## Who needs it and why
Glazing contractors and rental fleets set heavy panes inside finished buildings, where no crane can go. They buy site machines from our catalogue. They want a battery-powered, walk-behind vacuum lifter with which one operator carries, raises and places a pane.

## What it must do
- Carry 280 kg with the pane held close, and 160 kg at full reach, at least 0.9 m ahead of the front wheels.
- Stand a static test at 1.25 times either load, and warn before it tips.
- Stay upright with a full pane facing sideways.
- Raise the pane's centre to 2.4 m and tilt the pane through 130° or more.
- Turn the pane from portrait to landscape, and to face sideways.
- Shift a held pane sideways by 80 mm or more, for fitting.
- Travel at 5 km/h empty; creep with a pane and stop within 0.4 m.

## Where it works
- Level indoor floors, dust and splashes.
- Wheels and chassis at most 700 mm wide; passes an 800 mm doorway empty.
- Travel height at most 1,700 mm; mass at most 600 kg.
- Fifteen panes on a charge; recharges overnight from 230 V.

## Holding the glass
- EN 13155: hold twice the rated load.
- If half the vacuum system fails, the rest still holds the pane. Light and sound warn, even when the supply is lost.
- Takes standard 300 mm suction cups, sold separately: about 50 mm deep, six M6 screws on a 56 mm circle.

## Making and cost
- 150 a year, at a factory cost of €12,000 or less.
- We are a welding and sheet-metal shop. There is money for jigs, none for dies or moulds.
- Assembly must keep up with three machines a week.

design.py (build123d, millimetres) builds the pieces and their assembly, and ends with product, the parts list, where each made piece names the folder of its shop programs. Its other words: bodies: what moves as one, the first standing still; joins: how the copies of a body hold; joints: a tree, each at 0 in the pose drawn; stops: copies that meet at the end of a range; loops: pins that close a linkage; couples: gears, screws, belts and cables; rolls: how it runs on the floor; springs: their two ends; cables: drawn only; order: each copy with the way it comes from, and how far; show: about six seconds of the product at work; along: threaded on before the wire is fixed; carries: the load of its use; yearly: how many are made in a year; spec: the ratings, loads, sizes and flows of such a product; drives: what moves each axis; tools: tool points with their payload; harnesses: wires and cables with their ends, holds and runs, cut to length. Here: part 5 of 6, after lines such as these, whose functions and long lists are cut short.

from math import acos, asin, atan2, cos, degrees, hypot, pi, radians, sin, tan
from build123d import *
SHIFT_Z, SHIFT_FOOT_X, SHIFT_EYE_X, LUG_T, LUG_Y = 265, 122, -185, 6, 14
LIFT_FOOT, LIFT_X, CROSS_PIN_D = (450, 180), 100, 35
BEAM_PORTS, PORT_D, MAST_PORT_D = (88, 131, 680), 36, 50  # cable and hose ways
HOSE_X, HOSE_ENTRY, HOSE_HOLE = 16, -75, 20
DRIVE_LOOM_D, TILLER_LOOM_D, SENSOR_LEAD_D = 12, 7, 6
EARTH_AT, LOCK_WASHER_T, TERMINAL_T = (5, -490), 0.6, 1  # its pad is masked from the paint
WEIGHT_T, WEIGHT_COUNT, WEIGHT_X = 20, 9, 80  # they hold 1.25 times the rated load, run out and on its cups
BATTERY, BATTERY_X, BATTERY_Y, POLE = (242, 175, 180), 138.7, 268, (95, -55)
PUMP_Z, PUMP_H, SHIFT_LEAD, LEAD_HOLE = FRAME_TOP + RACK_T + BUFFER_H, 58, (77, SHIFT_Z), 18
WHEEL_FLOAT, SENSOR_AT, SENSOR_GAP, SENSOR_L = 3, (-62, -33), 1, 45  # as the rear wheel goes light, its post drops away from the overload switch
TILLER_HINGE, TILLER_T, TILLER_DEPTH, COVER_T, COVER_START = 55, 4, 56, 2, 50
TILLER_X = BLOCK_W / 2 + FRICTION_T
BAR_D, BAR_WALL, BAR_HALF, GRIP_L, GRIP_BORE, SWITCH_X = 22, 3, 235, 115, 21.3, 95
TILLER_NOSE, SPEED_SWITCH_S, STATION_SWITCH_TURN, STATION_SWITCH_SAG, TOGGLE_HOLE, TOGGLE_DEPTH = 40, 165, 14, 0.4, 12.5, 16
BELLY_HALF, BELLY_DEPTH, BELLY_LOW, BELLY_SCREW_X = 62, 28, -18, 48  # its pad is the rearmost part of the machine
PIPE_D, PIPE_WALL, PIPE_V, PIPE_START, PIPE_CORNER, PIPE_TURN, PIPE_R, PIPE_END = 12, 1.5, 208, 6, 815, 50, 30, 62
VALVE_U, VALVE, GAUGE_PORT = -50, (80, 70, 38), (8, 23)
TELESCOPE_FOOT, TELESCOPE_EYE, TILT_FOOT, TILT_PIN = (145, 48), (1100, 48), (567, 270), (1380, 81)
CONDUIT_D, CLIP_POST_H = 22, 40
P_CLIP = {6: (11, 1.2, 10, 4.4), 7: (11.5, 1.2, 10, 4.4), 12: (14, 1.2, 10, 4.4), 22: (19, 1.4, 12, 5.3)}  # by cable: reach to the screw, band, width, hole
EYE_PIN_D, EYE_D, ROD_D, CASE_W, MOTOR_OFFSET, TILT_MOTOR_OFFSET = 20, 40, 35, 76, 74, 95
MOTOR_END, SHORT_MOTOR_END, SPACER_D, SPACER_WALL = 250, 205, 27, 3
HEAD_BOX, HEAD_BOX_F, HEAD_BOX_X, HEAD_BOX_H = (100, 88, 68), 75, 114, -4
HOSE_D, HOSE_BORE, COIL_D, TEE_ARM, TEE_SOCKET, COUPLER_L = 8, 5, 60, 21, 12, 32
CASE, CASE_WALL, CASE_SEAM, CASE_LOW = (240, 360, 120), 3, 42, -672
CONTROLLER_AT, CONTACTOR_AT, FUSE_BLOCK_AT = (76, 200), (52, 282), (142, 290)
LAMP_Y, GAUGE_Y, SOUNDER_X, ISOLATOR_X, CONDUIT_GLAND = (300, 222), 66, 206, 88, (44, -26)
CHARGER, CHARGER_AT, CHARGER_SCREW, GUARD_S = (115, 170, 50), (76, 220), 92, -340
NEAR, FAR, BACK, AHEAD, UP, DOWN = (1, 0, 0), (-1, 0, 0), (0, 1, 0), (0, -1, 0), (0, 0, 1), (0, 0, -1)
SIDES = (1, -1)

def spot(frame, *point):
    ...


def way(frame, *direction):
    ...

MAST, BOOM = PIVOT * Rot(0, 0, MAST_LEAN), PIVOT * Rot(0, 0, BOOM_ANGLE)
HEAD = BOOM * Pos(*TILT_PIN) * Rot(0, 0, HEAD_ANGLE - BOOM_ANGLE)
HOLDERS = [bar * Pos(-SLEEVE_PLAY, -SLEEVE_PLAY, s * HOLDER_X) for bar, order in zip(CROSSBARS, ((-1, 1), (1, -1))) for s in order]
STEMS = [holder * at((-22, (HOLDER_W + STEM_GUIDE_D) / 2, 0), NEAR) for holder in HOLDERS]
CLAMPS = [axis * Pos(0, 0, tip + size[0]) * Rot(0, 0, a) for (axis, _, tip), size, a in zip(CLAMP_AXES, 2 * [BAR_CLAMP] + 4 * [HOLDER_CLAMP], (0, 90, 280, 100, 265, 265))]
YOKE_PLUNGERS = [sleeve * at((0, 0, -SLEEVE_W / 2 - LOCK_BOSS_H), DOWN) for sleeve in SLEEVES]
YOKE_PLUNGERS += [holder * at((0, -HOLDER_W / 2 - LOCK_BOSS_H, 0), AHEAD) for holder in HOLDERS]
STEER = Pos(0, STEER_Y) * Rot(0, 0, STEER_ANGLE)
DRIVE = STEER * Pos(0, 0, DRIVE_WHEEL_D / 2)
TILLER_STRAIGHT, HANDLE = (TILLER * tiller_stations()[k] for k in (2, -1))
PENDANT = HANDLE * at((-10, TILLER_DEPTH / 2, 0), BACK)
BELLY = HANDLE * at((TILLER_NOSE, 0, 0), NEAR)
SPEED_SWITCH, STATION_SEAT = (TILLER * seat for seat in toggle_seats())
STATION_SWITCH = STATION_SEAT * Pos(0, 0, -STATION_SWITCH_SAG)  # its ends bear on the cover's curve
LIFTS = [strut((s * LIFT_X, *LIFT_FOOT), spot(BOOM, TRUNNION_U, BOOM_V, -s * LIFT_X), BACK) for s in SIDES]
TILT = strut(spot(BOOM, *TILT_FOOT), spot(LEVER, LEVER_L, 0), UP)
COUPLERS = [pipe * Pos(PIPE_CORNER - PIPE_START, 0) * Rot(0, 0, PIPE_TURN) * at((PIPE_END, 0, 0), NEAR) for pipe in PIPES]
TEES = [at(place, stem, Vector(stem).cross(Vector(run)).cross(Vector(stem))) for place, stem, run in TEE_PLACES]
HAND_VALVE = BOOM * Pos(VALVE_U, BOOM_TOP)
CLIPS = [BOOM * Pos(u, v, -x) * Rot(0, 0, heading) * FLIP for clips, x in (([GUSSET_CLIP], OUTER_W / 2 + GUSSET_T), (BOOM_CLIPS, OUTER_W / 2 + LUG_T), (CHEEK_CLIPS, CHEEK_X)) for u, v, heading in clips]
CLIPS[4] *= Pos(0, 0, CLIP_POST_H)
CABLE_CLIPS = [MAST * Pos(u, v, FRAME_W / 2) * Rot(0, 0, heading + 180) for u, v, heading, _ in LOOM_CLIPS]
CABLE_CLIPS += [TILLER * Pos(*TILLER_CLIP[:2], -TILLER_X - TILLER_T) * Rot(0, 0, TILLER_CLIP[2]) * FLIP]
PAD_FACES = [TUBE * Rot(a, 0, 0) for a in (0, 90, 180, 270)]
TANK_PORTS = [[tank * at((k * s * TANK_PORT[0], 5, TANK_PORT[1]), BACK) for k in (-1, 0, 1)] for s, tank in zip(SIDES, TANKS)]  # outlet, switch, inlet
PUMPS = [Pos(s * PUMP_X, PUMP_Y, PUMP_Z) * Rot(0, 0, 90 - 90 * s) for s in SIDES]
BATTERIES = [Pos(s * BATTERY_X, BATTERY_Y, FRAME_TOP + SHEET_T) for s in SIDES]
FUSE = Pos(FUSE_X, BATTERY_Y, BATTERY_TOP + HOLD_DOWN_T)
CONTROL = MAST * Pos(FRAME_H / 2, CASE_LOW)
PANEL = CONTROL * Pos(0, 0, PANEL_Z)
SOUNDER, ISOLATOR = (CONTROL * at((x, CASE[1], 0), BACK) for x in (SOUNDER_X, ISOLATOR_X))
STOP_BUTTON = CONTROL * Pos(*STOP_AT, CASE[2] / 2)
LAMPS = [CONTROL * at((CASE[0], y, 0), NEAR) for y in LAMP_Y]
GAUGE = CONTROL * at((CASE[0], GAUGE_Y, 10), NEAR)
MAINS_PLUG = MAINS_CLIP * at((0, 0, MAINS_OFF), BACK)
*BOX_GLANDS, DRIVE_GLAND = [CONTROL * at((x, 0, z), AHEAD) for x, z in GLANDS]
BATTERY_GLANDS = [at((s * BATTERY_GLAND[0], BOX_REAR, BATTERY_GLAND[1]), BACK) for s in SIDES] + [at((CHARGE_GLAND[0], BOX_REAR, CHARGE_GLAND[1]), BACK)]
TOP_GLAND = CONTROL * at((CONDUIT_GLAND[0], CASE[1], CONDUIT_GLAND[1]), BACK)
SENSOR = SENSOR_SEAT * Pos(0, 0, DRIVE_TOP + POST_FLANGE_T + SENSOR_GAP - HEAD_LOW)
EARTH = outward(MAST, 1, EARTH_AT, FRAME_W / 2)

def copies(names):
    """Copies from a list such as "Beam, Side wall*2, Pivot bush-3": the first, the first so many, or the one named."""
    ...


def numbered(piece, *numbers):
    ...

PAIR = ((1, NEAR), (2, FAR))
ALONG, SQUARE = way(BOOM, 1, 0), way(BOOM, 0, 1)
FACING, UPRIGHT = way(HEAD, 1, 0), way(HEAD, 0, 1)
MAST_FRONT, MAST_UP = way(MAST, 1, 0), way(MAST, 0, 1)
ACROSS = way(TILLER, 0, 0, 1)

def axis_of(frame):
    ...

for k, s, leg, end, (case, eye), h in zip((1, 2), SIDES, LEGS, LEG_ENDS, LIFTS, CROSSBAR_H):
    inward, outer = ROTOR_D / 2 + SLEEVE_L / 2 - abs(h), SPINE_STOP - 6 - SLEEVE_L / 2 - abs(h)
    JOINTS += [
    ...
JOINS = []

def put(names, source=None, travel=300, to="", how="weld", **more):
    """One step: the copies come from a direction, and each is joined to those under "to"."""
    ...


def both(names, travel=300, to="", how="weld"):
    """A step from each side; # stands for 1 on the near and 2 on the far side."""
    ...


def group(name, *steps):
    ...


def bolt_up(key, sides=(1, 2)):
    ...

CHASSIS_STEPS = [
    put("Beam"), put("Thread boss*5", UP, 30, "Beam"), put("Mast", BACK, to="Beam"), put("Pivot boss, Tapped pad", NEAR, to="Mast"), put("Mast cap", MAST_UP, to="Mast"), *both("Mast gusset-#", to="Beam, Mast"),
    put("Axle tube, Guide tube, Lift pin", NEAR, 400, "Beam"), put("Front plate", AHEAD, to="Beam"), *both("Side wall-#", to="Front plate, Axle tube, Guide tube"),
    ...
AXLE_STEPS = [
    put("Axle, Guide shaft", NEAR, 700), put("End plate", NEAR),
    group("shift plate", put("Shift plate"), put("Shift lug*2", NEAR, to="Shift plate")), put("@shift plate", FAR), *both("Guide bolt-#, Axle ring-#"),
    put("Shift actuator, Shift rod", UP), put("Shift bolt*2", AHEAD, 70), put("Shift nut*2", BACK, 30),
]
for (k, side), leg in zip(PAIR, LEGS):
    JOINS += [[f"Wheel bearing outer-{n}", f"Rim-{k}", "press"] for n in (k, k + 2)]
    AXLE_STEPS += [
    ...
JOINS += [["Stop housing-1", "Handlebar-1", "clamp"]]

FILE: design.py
STEERING_STEPS = [
    put("Steering bush", DOWN, 60, "Steering head", "press"), put("Steering bush-2", UP, 60, "Steering head", "press"),
    put("Overload switch", UP, 40), put("Switch nut", UP, 30), put("Switch nut-2", DOWN, 30),
    group("drive", put("Post flange"), put("Steering post, Steering stop", UP, 60, "Post flange"), put("Drive gearbox, Drive motor, Drive wheel", DOWN, 60), put("Drive bolt*4", UP, 50)),
    put("@drive", DOWN), put("Key", way(STEER, 0, 1), 30), put("Tiller block", UP, 100), put("Spindle washer", UP, 50), put("Spindle nut", UP, 50),
    group("tiller", put("Tiller cover"), put("Tiller cheek", -ACROSS, 60, "Tiller cover"), put("Tiller cheek-2", ACROSS, 60, "Tiller cover"), put("Tiller stop*2, Handlebar", ACROSS, 500, "Tiller cheek*2"),
          put("Pendant holder", axis_of(PENDANT), 60, "Tiller cover"), put("Belly plate", axis_of(BELLY), 60, "Tiller cheek*2"),
          put("Belly switch, Belly pad", axis_of(BELLY), 60), put("Belly screw*2", -axis_of(BELLY), 20), put("Speed switch", -axis_of(SPEED_SWITCH), 90), put("Switch nut-3", axis_of(SPEED_SWITCH), 40),
          put("Station switch", -axis_of(STATION_SEAT), 90), put("Switch nut-4", axis_of(STATION_SEAT), 40),
          put("Stop housing, Stop button", -ACROSS), put("Throttle", ACROSS, to="Handlebar", how="clamp"),
          put("Grip", ACROSS, to="Handlebar", how="press"), put("Grip-2", -ACROSS, to="Handlebar", how="press"), put("Hand control", axis_of(PENDANT), 60), put("Pendant screw*2", -axis_of(PENDANT), 80),
          put("Tiller clip-2", -ACROSS, 30), put("Loom screw-4", -ACROSS, 30)),
    put("@tiller", way(STEER, 0, 1)), put("Friction washer-5, Friction washer-6", UP, 90), put("Tiller bolt", ACROSS, 120), put("Hinge nut-3", -ACROSS, 40),
]
EQUIPMENT_STEPS = [
    group("vacuum unit", put("Pump rack"), put("Rack grommet", BACK, 30), put("Reservoir*2", AHEAD, 60), put("Reservoir screw*4", BACK, 40), put("Vacuum switch*2", BACK, 40), put("Reservoir fitting*2, Check valve*2", BACK, 40),
          put("Pump buffer*8", UP, 40), put("Buffer nut*8", DOWN, 20), put("Vacuum pump*2", UP), put("Pump screw*8", UP, 30), put("Pump fitting*2", UP, 30)),
    put("@vacuum unit", UP), put("Deck bolt*2", UP),
    group("battery box", put("Battery tray"), put("Battery front", AHEAD, to="Battery tray"), put("Battery rear", BACK, to="Battery tray"),
          put("Clinch nut-3", BACK, 20, "Battery front", "press"), put("Clinch nut-4", AHEAD, 20, "Battery rear", "press"), put(numbered("Gland", 10, 11, 12), BACK, 30), put(numbered("Gland nut", 11, 12, 13), AHEAD, 30)),
    put("@battery box", UP), put("Battery chock", UP), put("Deck bolt-3, Deck bolt-4", UP), put("Battery*2", UP), put("Battery clamp", UP), put("Battery bolt", UP), put("Main fuse", UP), put("Fuse screw*2", UP),
    put("Control box", MAST_FRONT), put("Box washer*4", MAST_FRONT, 30), put("Box screw*4", MAST_FRONT, 30), put("Gland*9, Drive gland", -MAST_UP, 30), put("Gland nut*10", MAST_UP, 15), put("Conduit gland", MAST_UP, 30), put("Conduit nut", -MAST_UP, 15),
    group("panel", put("Mounting panel"), put("Standoff*10, Gear nut*6", NEAR, 30, "Mounting panel", "press"), put("Actuator board, Vacuum board, Traction controller, Contactor, Fuse block", FAR, 60), put("Board screw*10, Gear screw*6", FAR, 60)),
    put("@panel", FAR), put("Panel screw*4", FAR),
    put("Sounder", MAST_UP, 60), put("Panel nut", path=[MAST_UP * -38, (-100, 0, 0)]), put("Red lamp, Green lamp", MAST_FRONT, 60), put("Panel nut-2, Panel nut-3", path=[MAST_FRONT * -26, (-100, 0, 0)]),
    put("Isolator", path=[MAST_UP * -13, (-100, 0, 0)]), put("Panel nut-5", MAST_UP, 30), put("Isolator key", MAST_UP, 30), put("Battery gauge", MAST_FRONT, 60, "Control box", "press"),  # the gauge has snap clips
    put("Charger, Plug clip, Earth lock washer", NEAR), put("Earth washer", NEAR), put("Charger screw*3, Earth screw", NEAR),
    put("Mains plug", to="Plug clip", how="clamp", path=[MAST_UP * -62, (200, 0, 0)]),
]
JOINS += [[f"Pipe union-{k}", f"Vacuum pipe-{k}", "crimp"] for k in (1, 2)]  # its nut crimps a ferrule on the pipe's bare end
BOOM_STEPS = [
    group("valve", put("Hand valve, Valve lever"), put("Pipe union*2", ALONG, 30)),
    *[group(f"pad {k}", put(f"Front pad-{k}"), put(numbered("Pad insert", 2 * k - 1, 2 * k), axis_of(face), 20, f"Front pad-{k}", "press")) for k, face in enumerate(PAD_FACES, 1)],  # pressed in hot
    group("inner boom", put("Inner boom"), *both("Cheek-#", to="Inner boom"), *both("Tension lug-#", to="Cheek-#"),
          *[put(names, axis_of(face), 30) for k, face in enumerate(PAD_FACES, 1) for names in (f"Rear shim-{k}", f"Rear pad-{k}", numbered("Pad screw", 2 * k - 1, 2 * k))]),
    group("boom", put("Outer boom"), put("Boom cap", -ALONG, to="Outer boom"), *both("Boom gusset-#, Trunnion-#", to="Outer boom"), *both("Eye guard-#", to="Trunnion-#"),
          put("Lifting eye, Pipe bridge*2", SQUARE, to="Outer boom"), put("Vacuum pipe*2", ALONG, 1100, "Pipe bridge*2"), put("Boom collar", ALONG, to="Outer boom"), put("Tapped pad-2, Tapped pad-3, Valve lug", NEAR, to="Outer boom"),
          put("@valve", -ALONG), put("Valve screw*2", SQUARE, 60), *both("Vacuum gauge-#"), put("Plunger body, Plunger pin", NEAR, 60),
          *[put(f"Hose coupler-{k}", axis_of(place), 40, f"Vacuum pipe-{k}", "crimp") for k, place in enumerate(COUPLERS, 1)], put("@inner boom", ALONG, 900),  # a nut crimps each coupler's ferrule
          *[step for k, face in enumerate(PAD_FACES, 1) for step in (put(f"@pad {k}", ALONG, 75), put(f"Front shim-{k}", ALONG, 75), put(numbered("Collar screw", 2 * k - 1, 2 * k), axis_of(face), 30))],
          put("Telescope motor, Telescope tube, Telescope cap, Telescope rod", -SQUARE), put("Gusset spacer*2, Cheek spacer*2", -SQUARE), put("Gusset pin, Cheek pin", FAR),
          *bolt_up("telescope foot"), *bolt_up("telescope eye"), put("Clip post", NEAR, 30), put("Conduit clip*7", NEAR, 30), put("Clip screw*7", NEAR, 30)),
    put("@boom", UP), put("Pivot shim*2", -MAST_FRONT, 140), put("Pivot pin", NEAR), *bolt_up("pivot"),
    *[put(f"Lift motor-{k}, Lift tube-{k}, Lift cap-{k}, Lift rod-{k}", path=[(45 * s, 0, 0), (0, 0, 60), (300 * s, 0, 0)]) for k, s in zip((1, 2), SIDES)], *bolt_up("lift foot"), *bolt_up("trunnion"),
]
HEAD_STEPS = [
    group("lever", put("Sprocket hub"), put("Lever sprocket", NEAR, to="Sprocket hub"), *both("Lever plate-#", to="Sprocket hub"),
          put("Pivot bush-3", NEAR, 60, "Sprocket hub", "press"), put("Pivot bush-4", FAR, 60, "Sprocket hub", "press")),
    group("swing block", put("Swing boss"), put("Swing sector", -UPRIGHT, 60, "Swing boss"), put("Swing sector-2", UPRIGHT, 60, "Swing boss"), put("Swing flange", -FACING, 60, "Swing sector*2"),
          put("Pivot bush-7", -UPRIGHT, 90, "Swing boss", "press"), put("Pivot bush-8", UPRIGHT, 90, "Swing boss", "press")),
    group("knuckle", put("Sprocket hub-2"), put("Knuckle sprocket", NEAR, to="Sprocket hub-2"), *both("Knuckle plate-#", to="Sprocket hub-2"), put("Knuckle flange", FACING, to="Knuckle plate*2"),
          put("Box bracket", NEAR, to="Knuckle plate"), put("Pivot bush-5", NEAR, 60, "Sprocket hub-2", "press"), put("Pivot bush-6", FAR, 60, "Sprocket hub-2", "press"),
          put("@swing block", FACING), put("Flange screw*4", -FACING, 150)),
    group("tilt drive", put("@lever"), put("@knuckle", FACING), put("Tilt chain", in_place="wound")),  # laid round the sprockets and riveted shut on the bench
    put("@tilt drive", ALONG), put(numbered("Pivot shim", 3, 4, 5, 6), -SQUARE, 120), put("Lever pin", NEAR), *bolt_up("lever"), put("Tilt pin", FAR), *both("Tilt cap-#"), *both("Tilt bolt-#"),
    put("Tension nut*2", -ALONG, 40), put("Tension screw*2", -ALONG, 45),
    put("Head box", NEAR), put("Head box screw*2", FACING, 30),
    put("Tilt motor, Tilt tube, Tilt wiper, Tilt rod", SQUARE), put("Cheek spacer-3, Cheek spacer-4", -ALONG, 60), put("Rod washer*2", SQUARE, 60), put("Cheek pin-2, Rod pin", FAR), *bolt_up("tilt foot"), *both("Circlip-#", 30),
    group("fork", put("Fork disc"), put("Spindle", -FACING, to="Fork disc"), put("Fork plate*2", -FACING, to="Fork disc")),
    put("@fork", FACING), put("Swing pin", UPRIGHT), *bolt_up("swing"), put("Swing plunger body, Swing plunger pin", UPRIGHT, 60), put("Plunger body-2, Plunger pin-2", -FACING, 22),
]
YOKE_STEPS = [
    group("spine", put("Spine"), put("Spine hub", FACING, to="Spine"), put("Index disc", -FACING, to="Spine, Spine hub"), put("Spindle bush", -FACING, 60, "Spine hub", "press"), put("Spindle bush-2", FACING, 60, "Spine hub", "press"),
          put("Rivet nut*2", FACING, 30, "Spine", "crimp")),
    put("@spine", FACING), put("Spindle washer-2", FACING, 60), put("Spindle nut-2", FACING, 60),
]
for k, s in zip((1, 2), SIDES):
    YOKE_STEPS += [group(f"crossbar {k}", put(f"Spine sleeve-{k}"), put(f"Crossbar-{k}", FACING, to=f"Spine sleeve-{k}"), put(f"Clamp boss-{k}", axis_of(CLAMPS[k - 1]), to=f"Spine sleeve-{k}"),
                         put(f"Lock boss-{k}", axis_of(YOKE_PLUNGERS[k - 1]), to=f"Spine sleeve-{k}"),
                         put(numbered("Rivet nut", 2 * k + 1, 2 * k + 2), -FACING, 30, f"Crossbar-{k}", "crimp")),
                   put(f"@crossbar {k}", UPRIGHT * s, 400), put(f"Plunger body-{k + 2}, Plunger pin-{k + 2}", axis_of(YOKE_PLUNGERS[k - 1]), 60), put(f"Bar clamp stud-{k}, Bar clamp lever-{k}", axis_of(CLAMPS[k - 1]), 40), put(f"Spine plug-{k}", UPRIGHT * s, 40, "Spine", "press")]
for k, holder in enumerate(HOLDERS, 1):
    side, top, screw = NEAR if k % 2 else FAR, way(holder, 0, 1), axis_of(CLAMPS[k + 1])
    YOKE_STEPS += [group(f"holder {k}", put(f"Holder sleeve-{k}"), put(f"Stem guide-{k}", top, 60, f"Holder sleeve-{k}"), put(f"Clamp boss-{k + 2}", screw, 60, f"Holder sleeve-{k}"),
                         put(f"Lock boss-{k + 2}", axis_of(YOKE_PLUNGERS[k + 1]), 60, f"Holder sleeve-{k}"),
                         put(f"Stem-{k}", FACING), put(f"Dog screw-{k}", way(STEMS[k - 1], 0, 1), 20), put(f"Stem nut-{k}", -FACING, 40), put(f"Stem fitting-{k}", -FACING, 40), put(f"Stem spring-{k}", FACING, 100), put(f"Cup disc-{k}", FACING, 60),  # disc and fitting are set with thread sealant
                         put(f"Disc seal-{k}", FACING, 20, f"Cup disc-{k}", "glue")),  # so that it stays while the cup is off
                   put(f"@holder {k}", side), put(f"Plunger body-{k + 4}, Plunger pin-{k + 4}", axis_of(YOKE_PLUNGERS[k + 1]), 60), put(f"Clamp stud-{k}, Clamp lever-{k}", screw, 40), put(f"Crossbar plug-{k}", side, 40, f"Crossbar-{(k + 1) // 2}", "press")]
YOKE_STEPS += [step for piece in ("Stop washer", "Stop screw") for step in (put(f"{piece}*2", FACING, 30), put(numbered(piece, 3, 4, 5, 6), -FACING, 30))]
YOKE_STEPS += [put(f"Hose tee-{k}", -axis_of(tee), 20) for k, tee in enumerate(TEES, 1)]
JOINS += [[f"Radio magnet-{k}", "Mast-1", "magnet"] for k in (1, 2)]
COVER_STEPS = [
    group("hood", put("Hood"), put("Hood flank", NEAR, to="Hood"), put("Notched flank", FAR, to="Hood"), put("Clinch nut*2", AHEAD, 20, "Hood", "press")),
    put("@hood", UP, 230), put("Hood washer*2", AHEAD, 30), put("Hood screw*2", AHEAD, 30), put("Cover screw*2", BACK, 20),
    put("Lid spacer", AHEAD, 20), put("Lid spacer-2", BACK, 20), put("Battery lid", UP, 100), put("Lid washer", AHEAD, 30), put("Lid washer-2", BACK, 30), put("Cover screw-3", AHEAD, 30), put("Cover screw-4", BACK, 30),
    *[put(f"Weight plate-{k}", NEAR if k % 2 else FAR) for k in range(1, 2 * WEIGHT_COUNT + 1)],
    *[put(numbered(piece, 2 * k - 1, 2 * k), side, 40) for k, side in PAIR for piece in ("Weight washer", "Weight bolt")],
    group("control lid", put("Control lid"), put("Emergency stop", FAR, 60), put("Panel nut-4", NEAR, 40)),
    put("@control lid", path=[(-16, 0, 0), MAST_UP * 150, (-200, 0, 0)]), put("Lid screw*4", path=[(-14, 0, 0), MAST_UP * 150, (-200, 0, 0)]),  # the fuses are reached with the weights on
    group("transmitter", put("Radio transmitter, Radio stop"), put("Radio magnet*2", NEAR, 20, "Radio transmitter", "glue")), put("@transmitter", FAR),
]


# ---- Wiring
# Rail        Source                                Volts  Amps     Feeds
# +24V_BAT    two batteries 12 V 60 Ah, fuse 80 A   24     40 (93)  isolator, then as +24V the contactor and the fuse block; 60 A for a stroke with every drive at its rating
# +24V_DRIVE  contactor, pole A                     24     37 (70)  traction controller 70 A: drive motor and its brake (Drive); throttle, belly and speed switches (Tiller)
# +24V_ACT    fuse 30 A, contactor, pole B          24     22.5     actuator board, a 10 A fuse for each actuator's own driver: lift (Lift 1, 2), side shift (Shift), telescope
#                                                                   and tilt (Boom); inputs: hand control (Tiller), radio (Boom), overload switch (Overload)
# +24V_VAC    batteries, fuse 7.5 A, isolator's     24     4.6      vacuum board, with two returns: pumps and their switches (Vacuum unit), gauge and valve contacts (Boom),
#             second pole                                           lamps and sounder (Panel)
# +24V_ALARM  fuse 3 A                              24     0.2      the alarm's second supply, and the battery gauge
# CELL        cell 6LR61 on the vacuum board        9      0.01     the sounder and its LED, when +24V_VAC or its return fails with the valve at hold
# STOP        fuse 3 A, charger's contact, both     24     0.6      station switch: as LOCAL the hand control and the controller's key input, or as REMOTE the radio receiver
#             emergency stops
# RUN         LOCAL, or the receiver's stop relay   24     0.4      contactor coil
# CHARGE      charger, fuse 10 A                    28     8        batteries, ahead of main fuse and isolator
# L, N, PE    mains plug                            230    1.2      charger (Mains); its case and the frame are earthed (Earth)
# Either emergency stop, or mains on the charger, drops both poles and with them the brake. Pumps and alarm stay live, with the main fuse blown as well.
# One station commands at a time. On radio the tiller's buttons and the travel are dead, and the transmitter's stop button or a lost link drops both poles too.
# The lift runs with one other actuator at most. The actuators lock themselves; the two of the lift keep in step over SYNC, and both stop if either does.
# The controller creeps at 0.4 m/s. It gives full speed only with the valve at release, the overload switch closed and the speed switch at travel.
# The overload switch opens at about 87% of the load that would tip the machine, and sets off red lamp and sounder. It leaves the moves that shorten the reach: drawing in,
# lowering with the boom BELOW its longest reach, raising ABOVE it, and tilting forward with the boom below and the head DIPPED to less than 30 degrees over the boom's line.
# The pumps keep the reservoirs at -0.65 bar. Green needs -0.6 bar at the pads of both circuits; anything else, or a broken wire, gives red, and the sounder unless the valve is at release.
# Turning the key off with the valve at hold tests the cell.
def end(on, by, frame, place, out, row=None, **more):
    return {"on": copies(on)[0], "by": by, "at": spot(frame, *place), "out": way(frame, *out), **({"row": way(frame, *row)} if row else {}), **more}


def header(name, ref, **more):
    return {"board": f"{name} board-1", "ref": ref, **more}


def held(by, frame, place=(0, 0, 0), along=UP, how="by"):
    return {how: by, "at": spot(frame, *place), "along": way(frame, *along)}


def fork(frame, place, along):
    return {"at": spot(frame, *place), "along": way(frame, *along).normalized()}


def in_gland(k):
    return held(f"Gland-{k}", (BOX_GLANDS + BATTERY_GLANDS)[k - 1], (0, 0, 9))


def in_clip(name, clip, d=CONDUIT_D):
    return held(name, clip, (0, 0, d / 2 + P_CLIP[d][1]), NEAR)


def via(frame, *points):
    return [spot(frame, *p) for p in points]


def covered(cover, *run):
    return {"via": list(run), "cover": cover}


def loom(name, after, ends, runs, holds=None, **leads):
    return {"name": name, "after": after, "ends": ends, "holds": holds or {}, "runs": runs, **leads}


def power_lead(name, after, net, colour, first, second, *run, holds=None):
    return loom(name, after, {"a": first, "b": second}, [["a", *run, "b"]], holds, wires=[[net, "a.1", "b.1", f"16 mm2 flex {colour}", 40]])


def motor_pins(name):
    """The nets of an actuator's plug: supply, and the signals to and from its driver."""
    axis = name.rstrip("12")
    upper, lower = {"LIFT": (["SYNC_A", "BELOW"], ["SYNC_B", "ABOVE"]), "TILT": (["BELOW"], ["DIPPED"])}.get(axis, ([], []))
    return [f"{name}_24V", f"{axis}_OUT", *upper, "GND", f"{axis}_IN", *lower]


def motor_cable(name, start, finish, amps=7.5):
    nets, colours = motor_pins(name), iter(("red", "black", "white", "violet", "grey", "pink"))
    supply = {nets[0]: ("brown 1 mm2", amps), "GND": ("blue 1 mm2", amps)}
    return {"kind": f"{len(nets)}x0.25 robot cable, two cores of it 1 mm2", "d": {4: 6.5, 6: 6.8, 8: 7.2}[len(nets)], "from": start, "to": finish,
            "cores": [[net, str(k), str(k), *(supply.get(net) or (next(colours), 0.02))] for k, net in enumerate(nets, 1)]}


def hose(colour, d, bore, start, finish):
    return {"kind": f"{colour} PU hose {d}x{bore}", "d": d, "from": start, "to": finish}


def coiled_hose(finish, body, coupler, tee, lead, top, foot, turns, tail):
    run = Vector(foot) - Vector(top)
    coil, steps = Helix(run.length / turns, run.length, COIL_D / 2, top, run), round(8 * turns)
    points = [spot(coupler, 0, 0, COUPLER_L - TEE_SOCKET), spot(coupler, 0, 0, COUPLER_L), Vector(lead), *[coil @ (k / steps) for k in range(steps + 1)],
              *map(Vector, tail), spot(tee, 0, 0, TEE_ARM), spot(tee, 0, 0, TEE_ARM - TEE_SOCKET)]
    ways = [axis_of(coupler)] * 2 + [((b - a).normalized() + (c - b).normalized()).normalized() for a, b, c in zip(points[1:], points[2:], points[3:-1])] + [-axis_of(tee)] * 2
    bodies = ["boom"] * (steps + 4) + ["inner boom"] * len(tail) + [body] * 2
    return {"d": HOSE_D, "finish": finish, "through": [list(place) for place in zip(bodies, points, ways)]}


WORLD, TAGGED = Location(), {"keyed": "numbered sleeve and cut length"}
BOX_WIRED, BATTERY_WIRED, PUMPS_WIRED, ALL_BUILT = "Mains plug-1", "Fuse screw-1", "Mains plug-1", "Hose tee-2"
BUTTONS = {"UP": "white", "DOWN": "brown", "OUT": "orange", "IN": "yellow", "BACK": "grey", "FORWARD": "pink", "LEFT": "blue", "RIGHT": "violet"}
RADIO_CORES = [("RADIO", "red", 0.5), *[(net, colour, 0.1) for net, colour in BUTTONS.items()], ("GND", "black", 0.1), ("LINKED", "green", 0.4)]
CONTROLLER, CONTACTOR, FUSES = (PANEL * Pos(*p) for p in (CONTROLLER_AT, CONTACTOR_AT, FUSE_BLOCK_AT))


def pole(k, side, out):
    return end(f"Battery-{k}", "ring M6", BATTERIES[k - 1], (side * POLE[0], POLE[1], BATTERY[2] + 5), out, UP)


def stop_terminal(side):
    return end("Emergency stop", "ferrule", STOP_BUTTON, (9, side * 4.5, -21), NEAR)


def second_pole(side):
    return end("Isolator", "spade 6.3", CONTROL, (ISOLATOR_X + 22.5, CASE[1] - 18, side * 5), NEAR, fitted_in_place=True)


def through_beam(x, z):
    """Down the rear port, along the beam over the lift pin, and up the front port."""
    return [(x, BEAM_PORTS[2] + 5, 262), (x, BEAM_PORTS[2] - 2, 226), (x, BEAM_PORTS[2] - 40, z), (x, LIFT_FOOT[0], z + 4), (2 * x, 300, z), (x, BEAM_PORTS[0] + 40, z), (x, BEAM_PORTS[0] + 2, 226)]


POWER = [
    power_lead("Battery link", BATTERY_WIRED, "+12V", "black", pole(1, -1, FAR), pole(2, 1, NEAR), 68),
    power_lead("Battery plus", BATTERY_WIRED, "+24V_POLE", "red", pole(1, 1, FAR), end("Main fuse", "ring M6", FUSE, (20, 0, 10), NEAR, UP), 150),
    power_lead("Supply plus", BOX_WIRED, "+24V_BAT", "red", end("Main fuse", "ring M6", FUSE, (-20, 0, 10), BACK, UP), end("Isolator", "ring M6", CONTROL, (ISOLATOR_X + 13, CASE[1] - 30, 0), UP, AHEAD),
               135, "g1", 445, (24, 560, 380), (24, 690, 350), (24, 728, 400), "g2", 380, *via(PANEL, (92, 50, 55), (100, 130, 88), (101, 295, 90)), holds={"g1": in_gland(10), "g2": in_gland(7)}),
    power_lead("Supply minus", BOX_WIRED, "GND", "black", pole(2, -1, BACK), end("Traction controller", "ring M6", CONTROLLER, (12, -20, 30), AHEAD, UP),
               325, (-190, 290, 424), (-60, 320, 426), "g1", 400, (-24, 540, 385), (-20, 650, 360), (-18, 688, 405), "g2", 195, *via(PANEL, (105, 90, 66)), holds={"g1": in_gland(11), "g2": in_gland(6)}),
    power_lead("Isolator link", BOX_WIRED, "+24V", "red", end("Isolator", "ring M6", CONTROL, (ISOLATOR_X - 13, CASE[1] - 30, 0), FAR, AHEAD), end("Contactor", "ring M6", CONTACTOR, (-14, 0, 36), BACK, UP), 50),
    power_lead("Fuse block plus", BOX_WIRED, "+24V", "red", end("Contactor", "ring M6", CONTACTOR, (-14, 0, 38), AHEAD, UP), end("Fuse block", "ring M6", FUSES, (-28, 0, 20), AHEAD, UP), 120, *via(PANEL, (75, 243, 26))),
    power_lead("Fuse block minus", BOX_WIRED, "GND", "black", end("Traction controller", "ring M6", CONTROLLER, (12, -20, 32), BACK, UP), end("Fuse block", "ring M6", FUSES, (28, 0, 20), AHEAD, UP),
               170, *via(PANEL, (100, 212, 44), (160, 218, 44), (178, 245, 32))),
    power_lead("Controller plus", BOX_WIRED, "+24V_DRIVE", "red", end("Contactor", "ring M6", CONTACTOR, (14, 0, 36), AHEAD, UP), end("Traction controller", "ring M6", CONTROLLER, (36, -20, 30), BACK, UP), 100, *via(PANEL, (92, 232, 36))),
    loom("Control box", BOX_WIRED,
         {"plus": end("Fuse block", "spade 6.3", FUSES, (-9, -16, 20), UP, NEAR, pitch=9), "minus": end("Fuse block", "spade 6.3", FUSES, (-9, 16, 20), UP, NEAR, pitch=9),
          "stop": stop_terminal(-1), "pole": second_pole(-1), "relay": end("Contactor", "spade 6.3", CONTACTOR, (8, 14, 36), UP, NEAR, pitch=9),
          "key": end("Traction controller", "spade 6.3", CONTROLLER, (0, 26, 30), UP), "vacuum": header("Vacuum", "J1", **TAGGED), "actuator": header("Actuator", "J9"), "link": header("Actuator", "J10", **TAGGED)},
         [["plus", 58, "y1"], ["minus", 90, "y1"], ["pole", 140, *via(PANEL, (138, 332, 54), (116, 300, 74), (126, 272, 84)), "y1"],
          covered("ties", "y1", 60, "y2"), ["relay", 150, *via(PANEL, (66, 275, 78)), "y2"], ["key", 80, "y2"], ["vacuum", 85, "y2"], ["y2", 95, "actuator"], ["y2", 100, "link"],
          ["stop", 210, *via(PANEL, (90, 296, 97), (80, 262, 100), (66, 232, 98), (100, 214, 90)), "y2"]],
         {"y1": fork(PANEL, (140, 245, 78), AHEAD), "y2": fork(PANEL, (125, 190, 76), AHEAD)},
         wires=[["+24V_30A", "plus.1", "relay.1", "AWG12 silicone red", 22.5], ["+24V_ACT", "relay.2", "actuator.2", "AWG12 silicone red", 22.5], ["GND", "minus.1", "actuator.1", "AWG12 silicone black", 22.5],
                ["+24V_VAC", "pole.1", "vacuum.4", "1 mm2 red", 4.6], ["GND", "minus.2", "vacuum.5", "1 mm2 black", 4.6], ["GND", "minus.4", "vacuum.6", "1 mm2 black", 4.6],
                ["+24V_ALARM", "plus.2", "vacuum.1", "0.5 mm2 red", 0.2], ["OVERLOAD", "link.3", "vacuum.2", "0.5 mm2 yellow", 0.05], ["RELEASED", "vacuum.3", "link.5", "0.5 mm2 blue", 0.01],
                ["STOP", "stop.1", "link.1", "0.75 mm2 orange", 0.6], ["RUN", "link.2", "relay.3", "0.75 mm2 orange", 0.4], ["LOCAL", "link.4", "key.1", "0.75 mm2 orange", 0.2],
                ["GND", "minus.3", "relay.4", "0.75 mm2 black", 0.4]]),
    loom("Charge", BOX_WIRED,
         {"fuse": end("Fuse block", "spade 6.3", FUSES, (13.5, 0, 20), UP, BACK, pitch=32, fitted_in_place=True), "stop": stop_terminal(1), "pole": second_pole(1),
          "battery": end("Main fuse", "spade 6.3", FUSE, (15, 42, 5), BACK, NEAR, pitch=14, fitted_in_place=True),
          "charger": end("Charger", "lead", CONTROL, (CHARGER_AT[0] - 40, CHARGER_AT[1] - CHARGER[1] / 2, -75), AHEAD)},
         [["fuse", 85, "y1"], ["stop", 200, *via(PANEL, (100, 330, 96), (150, 338, 98), (170, 304, 97)), "y1"], ["pole", 120, *via(PANEL, (140, 330, 76), (146, 295, 98)), "y1"],
          covered("sleeve", "y1", 330, *via(PANEL, (108, 200, 97), (70, 90, 88), (26, 50, 48)), "g1", 52, "y2"), covered("sleeve", "y2", 270, *via(CONTROL, (30, -76, -66), (34, -20, -75)), "charger"),
          covered("sleeve", "y2", 450, (44, 720, 322), (14, 560, 345), "g2"), ["g2", 150, (24, 366, 396), (66, 366, 414), "battery"]],
         {"y1": fork(PANEL, (138, 256, 97), (-0.5, -1, 0)), "g1": in_gland(9), "y2": fork(CONTROL, (36, -58, -30), (0, -1, -0.3)), "g2": in_gland(12)},
         wires=[["CHARGE", "battery.1", "charger.1", "1.5 mm2 red", 8], ["GND", "fuse.2", "charger.2", "1.5 mm2 black", 8], ["+24V_AUX", "battery.2", "pole.1", "1.5 mm2 brown", 4.6],
                ["+24V_3A", "fuse.1", "charger.3", "0.5 mm2 red", 0.6], ["UNPLUGGED", "charger.4", "stop.1", "0.5 mm2 orange", 0.6]]),
    loom("Panel", BOX_WIRED,
         {"board": header("Vacuum", "J3"), "red": end("Red lamp", "spade 4.8", LAMPS[0], (0, 0, -28), DOWN, BACK, pitch=10), "green": end("Green lamp", "spade 4.8", LAMPS[1], (0, 0, -28), DOWN, BACK, pitch=10),
          "gauge": end("Battery gauge", "spade 4.8", GAUGE, (0, 0, -20), DOWN, NEAR, pitch=10), "sounder": end("Sounder", "ferrule", SOUNDER, (-9, 0, -30), FAR, BACK, pitch=9)},
         [["board", 30, "y"], ["y", 180, *via(PANEL, (176, 215, 88), (168, 275, 66)), "red"], ["y", 100, *via(PANEL, (180, 192, 78), (176, 215, 58)), "green"], ["y", 150, *via(PANEL, (184, 140, 84), (180, 85, 66)), "gauge"],
          ["y", 235, *via(PANEL, (190, 215, 94), (184, 280, 84), (166, 314, 62)), "sounder"]],
         {"y": fork(PANEL, (187, 170, 55), UP)},
         wires=[[net, f"board.{k + 5 * n}", f"{to}.{n + 1}", f"0.5 mm2 {shade}", 0.03]
                for k, (live, to, colour) in enumerate((("RED", "red", "red"), ("GREEN", "green", "blue"), ("+24V_ALARM", "gauge", "white"), ("HORN", "sounder", "violet")), 1)
                for n, (net, shade) in enumerate(((live, colour), ("GND", "black")))]),
    loom("Mains", BOX_WIRED,
         {"a": end("Charger", "lead", CONTROL, (CHARGER_AT[0] + CHARGER[0] / 2, 150, -CASE[2] / 2 - 30), NEAR), "b": end("Mains plug", "lead", MAINS_PLUG, (0, 0, 50), UP)}, [["a", 105, "b"]],
         cables=[{"kind": "3x0.75 mains cable", "d": 6.5, "from": "a", "to": "b", "cores": [["L", "1", "1", "brown", 1.2], ["N", "2", "2", "blue", 1.2], ["PE", "3", "3", "green-yellow", 0]]}]),
    loom("Earth", BOX_WIRED,
         {"a": end("Charger", "lead", CONTROL, (CHARGER_AT[0] - CHARGER[0] / 2, EARTH_AT[1] - CASE_LOW, -CASE[2] / 2 - 12), FAR), "b": end("Earth screw", "ring M5", EARTH, (0, 0, LUG_T + LOCK_WASHER_T), NEAR, UP)},
         [["a", 70, "b"]], wires=[["PE", "a.1", "b.1", "1.5 mm2 green-yellow", 0]]),
]
CHASSIS_LOOMS = [
    *[loom(f"Lift {k}", "End bolt M10-4", {"a": header("Actuator", f"J{k}", fitted_in_place=True, **TAGGED), "b": end(f"Lift motor-{k}", "lead", case, (-MOTOR_OFFSET - CASE_W / 2, 0, 110), FAR)},
           [["a", length, *via(PANEL, *inside), "g", 320, (s * 24, 612, 420), (s * 70, 655, 350), (s * 98, 630, 278), "b"]], {"g": in_gland(k)}, cables=[motor_cable(f"LIFT{k}", "a", "b")])
      for k, s, (case, _), length, inside in zip((1, 2), SIDES, LIFTS, (185, 125), ([(198, 80, 70), (224, 66, 62), (212, 32, 32)], [(165, 50, 70)]))],
    loom("Shift", BOX_WIRED, {"a": header("Actuator", "J3", fitted_in_place=True, **TAGGED), "b": end("Shift actuator", "lead", WORLD, (SHIFT_LEAD[0], 30, SHIFT_LEAD[1]), BACK)},
         [["a", 200, *via(PANEL, (126, 78, 70), (148, 56, 60), (130, 28, 32)), "g", 1020, (10, 684, 380), *through_beam(7, 204), (20, 82, 262), (52, 78, 272), "b"]], {"g": in_gland(5)}, cables=[motor_cable("SHIFT", "a", "b", 3.5)]),
    loom("Overload", BOX_WIRED, {"a": header("Actuator", "J8", fitted_in_place=True), "b": end("Overload switch", "lead", SENSOR, (0, 0, SENSOR_L), UP)},
         [["a", 92, "g", 255, (-26, 668, 432), (-58, 720, 418), (-58, 780, 424), "c", 270, (-55, 905, 442), (-56, 955, 496), (-60, 1000, 494), "b"]],
         {"g": in_gland(4), "c": in_clip("Lead clip-1", CABLE_CLIPS[2], SENSOR_LEAD_D)},
         cables=[{"kind": "2x0.5 cable", "d": SENSOR_LEAD_D, "from": "a", "to": "b", "cores": [["SAFE", "1", "1", "brown", 0.1], ["GND", "2", "2", "blue", 0.1]]}]),
    loom("Vacuum unit", PUMPS_WIRED,
         {"board": header("Vacuum", "J2", fitted_in_place=True), **{f"pump{k}": end(f"Vacuum pump-{k}", "lead", pump, (-55, 0, 57), UP) for k, pump in enumerate(PUMPS, 1)},
          **{f"switch{k}": end(f"Vacuum switch-{k}", "spade 6.3", ports[1], (0, 0, 42), UP, NEAR, pitch=10) for k, ports in enumerate(TANK_PORTS, 1)}},
         [covered("sleeve", "board", 210, *via(PANEL, (164, 140, 56), (172, 70, 50)), "g", 960, (0, 655, 380), *through_beam(-7, 204), "y"),
          *[run for k, s in zip((1, 2), SIDES) for run in (["y", 145, (s * 30, 100, 335), (s * 52, 128, 335), f"pump{k}"], ["y", 140, (s * 35, 96, 325), (s * 64, 122, 345), f"switch{k}"])]],
         {"g": in_gland(3), "y": fork(WORLD, (-5, 86, 285), UP)},
         wires=[wire for k in (1, 2) for wire in ([f"PUMP{k}", f"board.{2 * k - 1}", f"pump{k}.1", "0.75 mm2 red", 2.1], ["GND", f"board.{k + 5}", f"pump{k}.2", "0.75 mm2 black", 2.1],
                                                  [f"LOW{k}", f"board.{3 * k + 2}", f"switch{k}.1", "0.5 mm2 yellow", 0.05], [f"FEED{k}", f"board.{2 * k}", f"switch{k}.2", "0.5 mm2 white", 0.05])]),
    loom("Drive", BOX_WIRED,
         {"m1": end("Traction controller", "ring M6", CONTROLLER, (-36, -20, 30), AHEAD, UP), "m2": end("Traction controller", "ring M6", CONTROLLER, (-12, -20, 30), AHEAD, UP),
          "brake": end("Traction controller", "spade 6.3", CONTROLLER, (-42, 12, 30), UP, BACK, pitch=9), "motor": end("Drive motor", "lead", DRIVE, (-88, 0, 92), UP)},
         [["m1", 76, "y"], ["m2", 81, "y"], ["brake", 125, *via(PANEL, (36, 185, 66)), "y"],
          covered("sleeve", "y", 120, "g", 235, (-35, 778, 400), (-64, 805, 348), "c", 400, (-110, 955, 335), (-170, 1030, 345), (-120, 1065, 305), "motor")],
         {"y": fork(PANEL, (40, 105, 66), AHEAD), "g": held("Drive gland-1", DRIVE_GLAND, (0, 0, 9)), "c": in_clip("Drive clip-1", CABLE_CLIPS[0], DRIVE_LOOM_D)},
         wires=[["M1", "m1.1", "motor.1", "10 mm2 flex red", 37], ["M2", "m2.1", "motor.2", "10 mm2 flex black", 37], ["BRAKE+", "brake.1", "motor.3", "0.75 mm2 flex white", 0.8], ["BRAKE-", "brake.2", "motor.4", "0.75 mm2 flex blue", 0.8]]),
    loom("Tiller", BOX_WIRED,
         {"board": header("Actuator", "J6", fitted_in_place=True), "controller": end("Traction controller", "Micro-Fit 2x4", CONTROLLER, (-20, 21, 36), UP, NEAR, fitted_in_place=True),
          "hand": end("Hand control", "lead", HANDLE, (-85, TILLER_DEPTH / 2 + 14, 0), FAR), "throttle": end("Throttle", "lead", HANDLE, (-30, -12, SWITCH_X), FAR),
          "stop": end("Stop housing", "lead", HANDLE, (-30, -12, -SWITCH_X), FAR), "belly": end("Belly switch", "lead", BELLY, (BELLY_LOW, 0, TILLER_T - 8), DOWN),
          "speed": end("Speed switch", "lead", SPEED_SWITCH, (14, 0, -10), NEAR), "station": end("Station switch", "lead", STATION_SWITCH, (0, 0, -TOGGLE_DEPTH - COVER_T), DOWN)},
         [["board", 60, "y1"], covered("ties", "controller", 215, *via(PANEL, (60, 185, 72)), "y1"),
          covered("sleeve", "y1", 43, "g", 540, (-36, 745, 392), (-68, 810, 385), (-68, 912, 440), (-62, 925, 560), "c", 410, (-50, 990, 790), (-45, 1065, 790), (-55, 1095, 690), "t1",
                  275, *via(TILLER_STRAIGHT, (10, -30, -38), (50, -44, -20), (85, -20, -14)), "t2", 140, *via(TILLER_STRAIGHT, (200, 0, -10)), "y2"),
          covered("sleeve", "y2", 240, *via(HANDLE, (-140, -46, -30), (-150, 0, -56), (-135, 42, -28)), "hand"),
          *[covered("sleeve", "y2", 200, *via(HANDLE, (-115, -42, s * 40)), name) for s, name in zip(SIDES, ("throttle", "stop"))],
          covered("sleeve", "y2", 235, *via(HANDLE, (-70, -16, 0)), "belly"), ["y2", 85, "speed"], ["y2", 92, "station"]],
         {"y1": fork(PANEL, (80, 32, 68), AHEAD), "g": in_gland(8), "c": in_clip("Tiller clip-1", CABLE_CLIPS[1], TILLER_LOOM_D),
          "t1": in_clip("Tiller clip-2", CABLE_CLIPS[3], TILLER_LOOM_D), "t2": held("Tiller cheek-1", TILLER_STRAIGHT, (120, -16, 4.5 - TILLER_X), NEAR, "tie"), "y2": fork(HANDLE, (-185, -52, 0), (1, 0.3, 0))},
         wires=[*[[net, f"board.{k}", f"hand.{k}", f"0.14 mm2 flex {colour}", 0.1] for k, (net, colour) in enumerate([("HAND", "red"), *BUTTONS.items()], 1)],
                ["STOP", "board.10", "stop.1", "0.25 mm2 flex orange", 0.6], ["READY", "stop.2", "station.1", "0.25 mm2 flex brown", 0.6],
                ["LOCAL", "station.2", "board.11", "0.25 mm2 flex red", 0.6], ["REMOTE", "station.3", "board.12", "0.25 mm2 flex blue", 0.5],
                ["FAST", "board.14", "speed.1", "0.14 mm2 flex green", 0.02],
                *[[net, f"controller.{k}", to, f"0.14 mm2 flex {colour}", 0.02] for k, (net, to, colour) in enumerate((
                    ("POT_HIGH", "throttle.1", "orange"), ("WIPER", "throttle.2", "white"), ("POT_LOW", "throttle.3", "black"), ("REVERSE", "throttle.4", "grey"),
                    ("SWITCH+", "belly.1", "red"), ("BELLY", "belly.2", "blue"), ("MODE+", "board.13", "pink"), ("TRAVEL", "speed.2", "yellow")), 1)]]),
]
CONDUIT = "conduit 16"
BOOM_LOOM = loom(
    "Boom", ALL_BUILT,
    {"j4": header("Actuator", "J4", fitted_in_place=True, **TAGGED), "j5": header("Actuator", "J5", fitted_in_place=True, **TAGGED), "j7": header("Actuator", "J7", fitted_in_place=True),
     "pads": header("Vacuum", "J4", fitted_in_place=True, **TAGGED), "valve": end("Hand valve", "lead", HAND_VALVE, (VALVE[0] / 2, VALVE[2] - 6, 0), NEAR),
     **{f"gauge{k}": end(f"Vacuum gauge-{k}", "lead", HAND_VALVE, (GAUGE_PORT[0] + 20, GAUGE_PORT[1], -s * (VALVE[1] / 2 + 10)), NEAR) for k, s in zip((1, 2), SIDES)},
     "telescope": end("Telescope motor", "lead", BOOM, (TELESCOPE_FOOT[0] + 150, -26, -CASE_W / 2), DOWN), "tilt": end("Tilt motor", "lead", TILT[0], (-70, 0, MOTOR_END), UP),
     "radio": end("Head box", "lead", HEAD, (HEAD_BOX_F - HEAD_BOX[0], HEAD_BOX_H + 20, -HEAD_BOX_X), FAR)},

    [["j4", 125, "y1"], ["j5", 115, "y1"], ["j7", 125, "y1"], covered("ties", "y1", 90, "y0", 155, *via(PANEL, (18, 300, 50)), "g"),
     covered("ties", "pads", 300, *via(PANEL, (206, 164, 62), (160, 152, 98), (70, 165, 98), (30, 205, 84)), "y0"),
     covered(CONDUIT, "g", 560, *via(BOOM, (140, -125, -62), (62, -45, -88), (42, 55, -88)), "c1", 117, "y2", 236, *via(BOOM, (400, 186, -68)), "c2", 223, "c3",
             880, *via(BOOM, (775, 120, -70), (845, -20, -68), (930, -125, -66), (1025, -95, -64), (1060, 10, -64)), "c4",
             700, *via(BOOM, (1108, 175, -95), (1075, 150, -160), (1030, 60, -200), (965, 25, -200), (925, 95, -165), (925, 190, -115)), "c5"),
     covered("sleeve", "c5", 73, "y3", 70, "c6"), covered(CONDUIT, "c6", 143, "c7"),
     ["c7", 350, *via(BOOM, (1215, 150, -95), (1250, 90, -125)), "radio"],
     ["y2", 255, *via(BOOM, (300, 110, -78), (296, 10, -78)), "telescope"], ["y3", 280, *via(BOOM, (1000, 325, -65), (960, 365, -40), (880, 352, -8)), "tilt"],
     covered("sleeve", "y2", 185, *via(BOOM, (272, 198, -58), (240, 220, -24)), "t", 130, *via(BOOM, (95, 226, -10)), "y4"), *[covered("sleeve", "y4", length, name) for length, name in ((95, "gauge1"), (95, "gauge2"), (65, "valve"))]],
    {"y1": fork(PANEL, (36, 150, 82), BACK), "y0": fork(PANEL, (18, 234, 66), (-0.1, 1, -0.25)),
     "g": held("Conduit gland-1", TOP_GLAND, (0, 0, 10)), **{f"c{k}": in_clip(f"Conduit clip-{k}", clip) for k, clip in enumerate(CLIPS, 1)},
     "y2": fork(BOOM, (240, 165, -71), NEAR), "y3": fork(BOOM, (970, 302, -85), (1, -0.1, 0.5)),
     "t": held("Vacuum pipe-1", BOOM, (170, PIPE_V + PIPE_D / 2 + 2.5, -HOSE_X), NEAR, "tie"), "y4": fork(BOOM, (50, 228, 0), FAR)},
    wires=[[net, first, second, f"0.25 mm2 flex {colour}", 0.01] for net, first, second, colour in (
        ("SENSE", "pads.1", "gauge1.1", "white"), ("HELD1", "gauge1.2", "gauge2.1", "grey"), ("HELD", "gauge2.2", "pads.2", "yellow"), ("SENSE", "pads.3", "valve.1", "white"), ("RELEASED", "valve.2", "pads.4", "blue"),
        ("CELL", "pads.5", "valve.3", "red"), ("ARMED", "valve.4", "pads.6", "violet"))],
    cables=[motor_cable("TELE", "j5", "telescope"), motor_cable("TILT", "j4", "tilt"),
            {"kind": "11x0.14 robot cable", "d": 5.6, "from": "j7", "to": "radio", "cores": [[net, str(k), str(k), *core] for k, (net, *core) in enumerate(RADIO_CORES, 1)]}])

# Two vacuum circuits: pump, check valve, reservoir, mast hose, hand valve, pipe, coupler, coiled hose, tee, and two pads that lie diagonally
HOSES = []
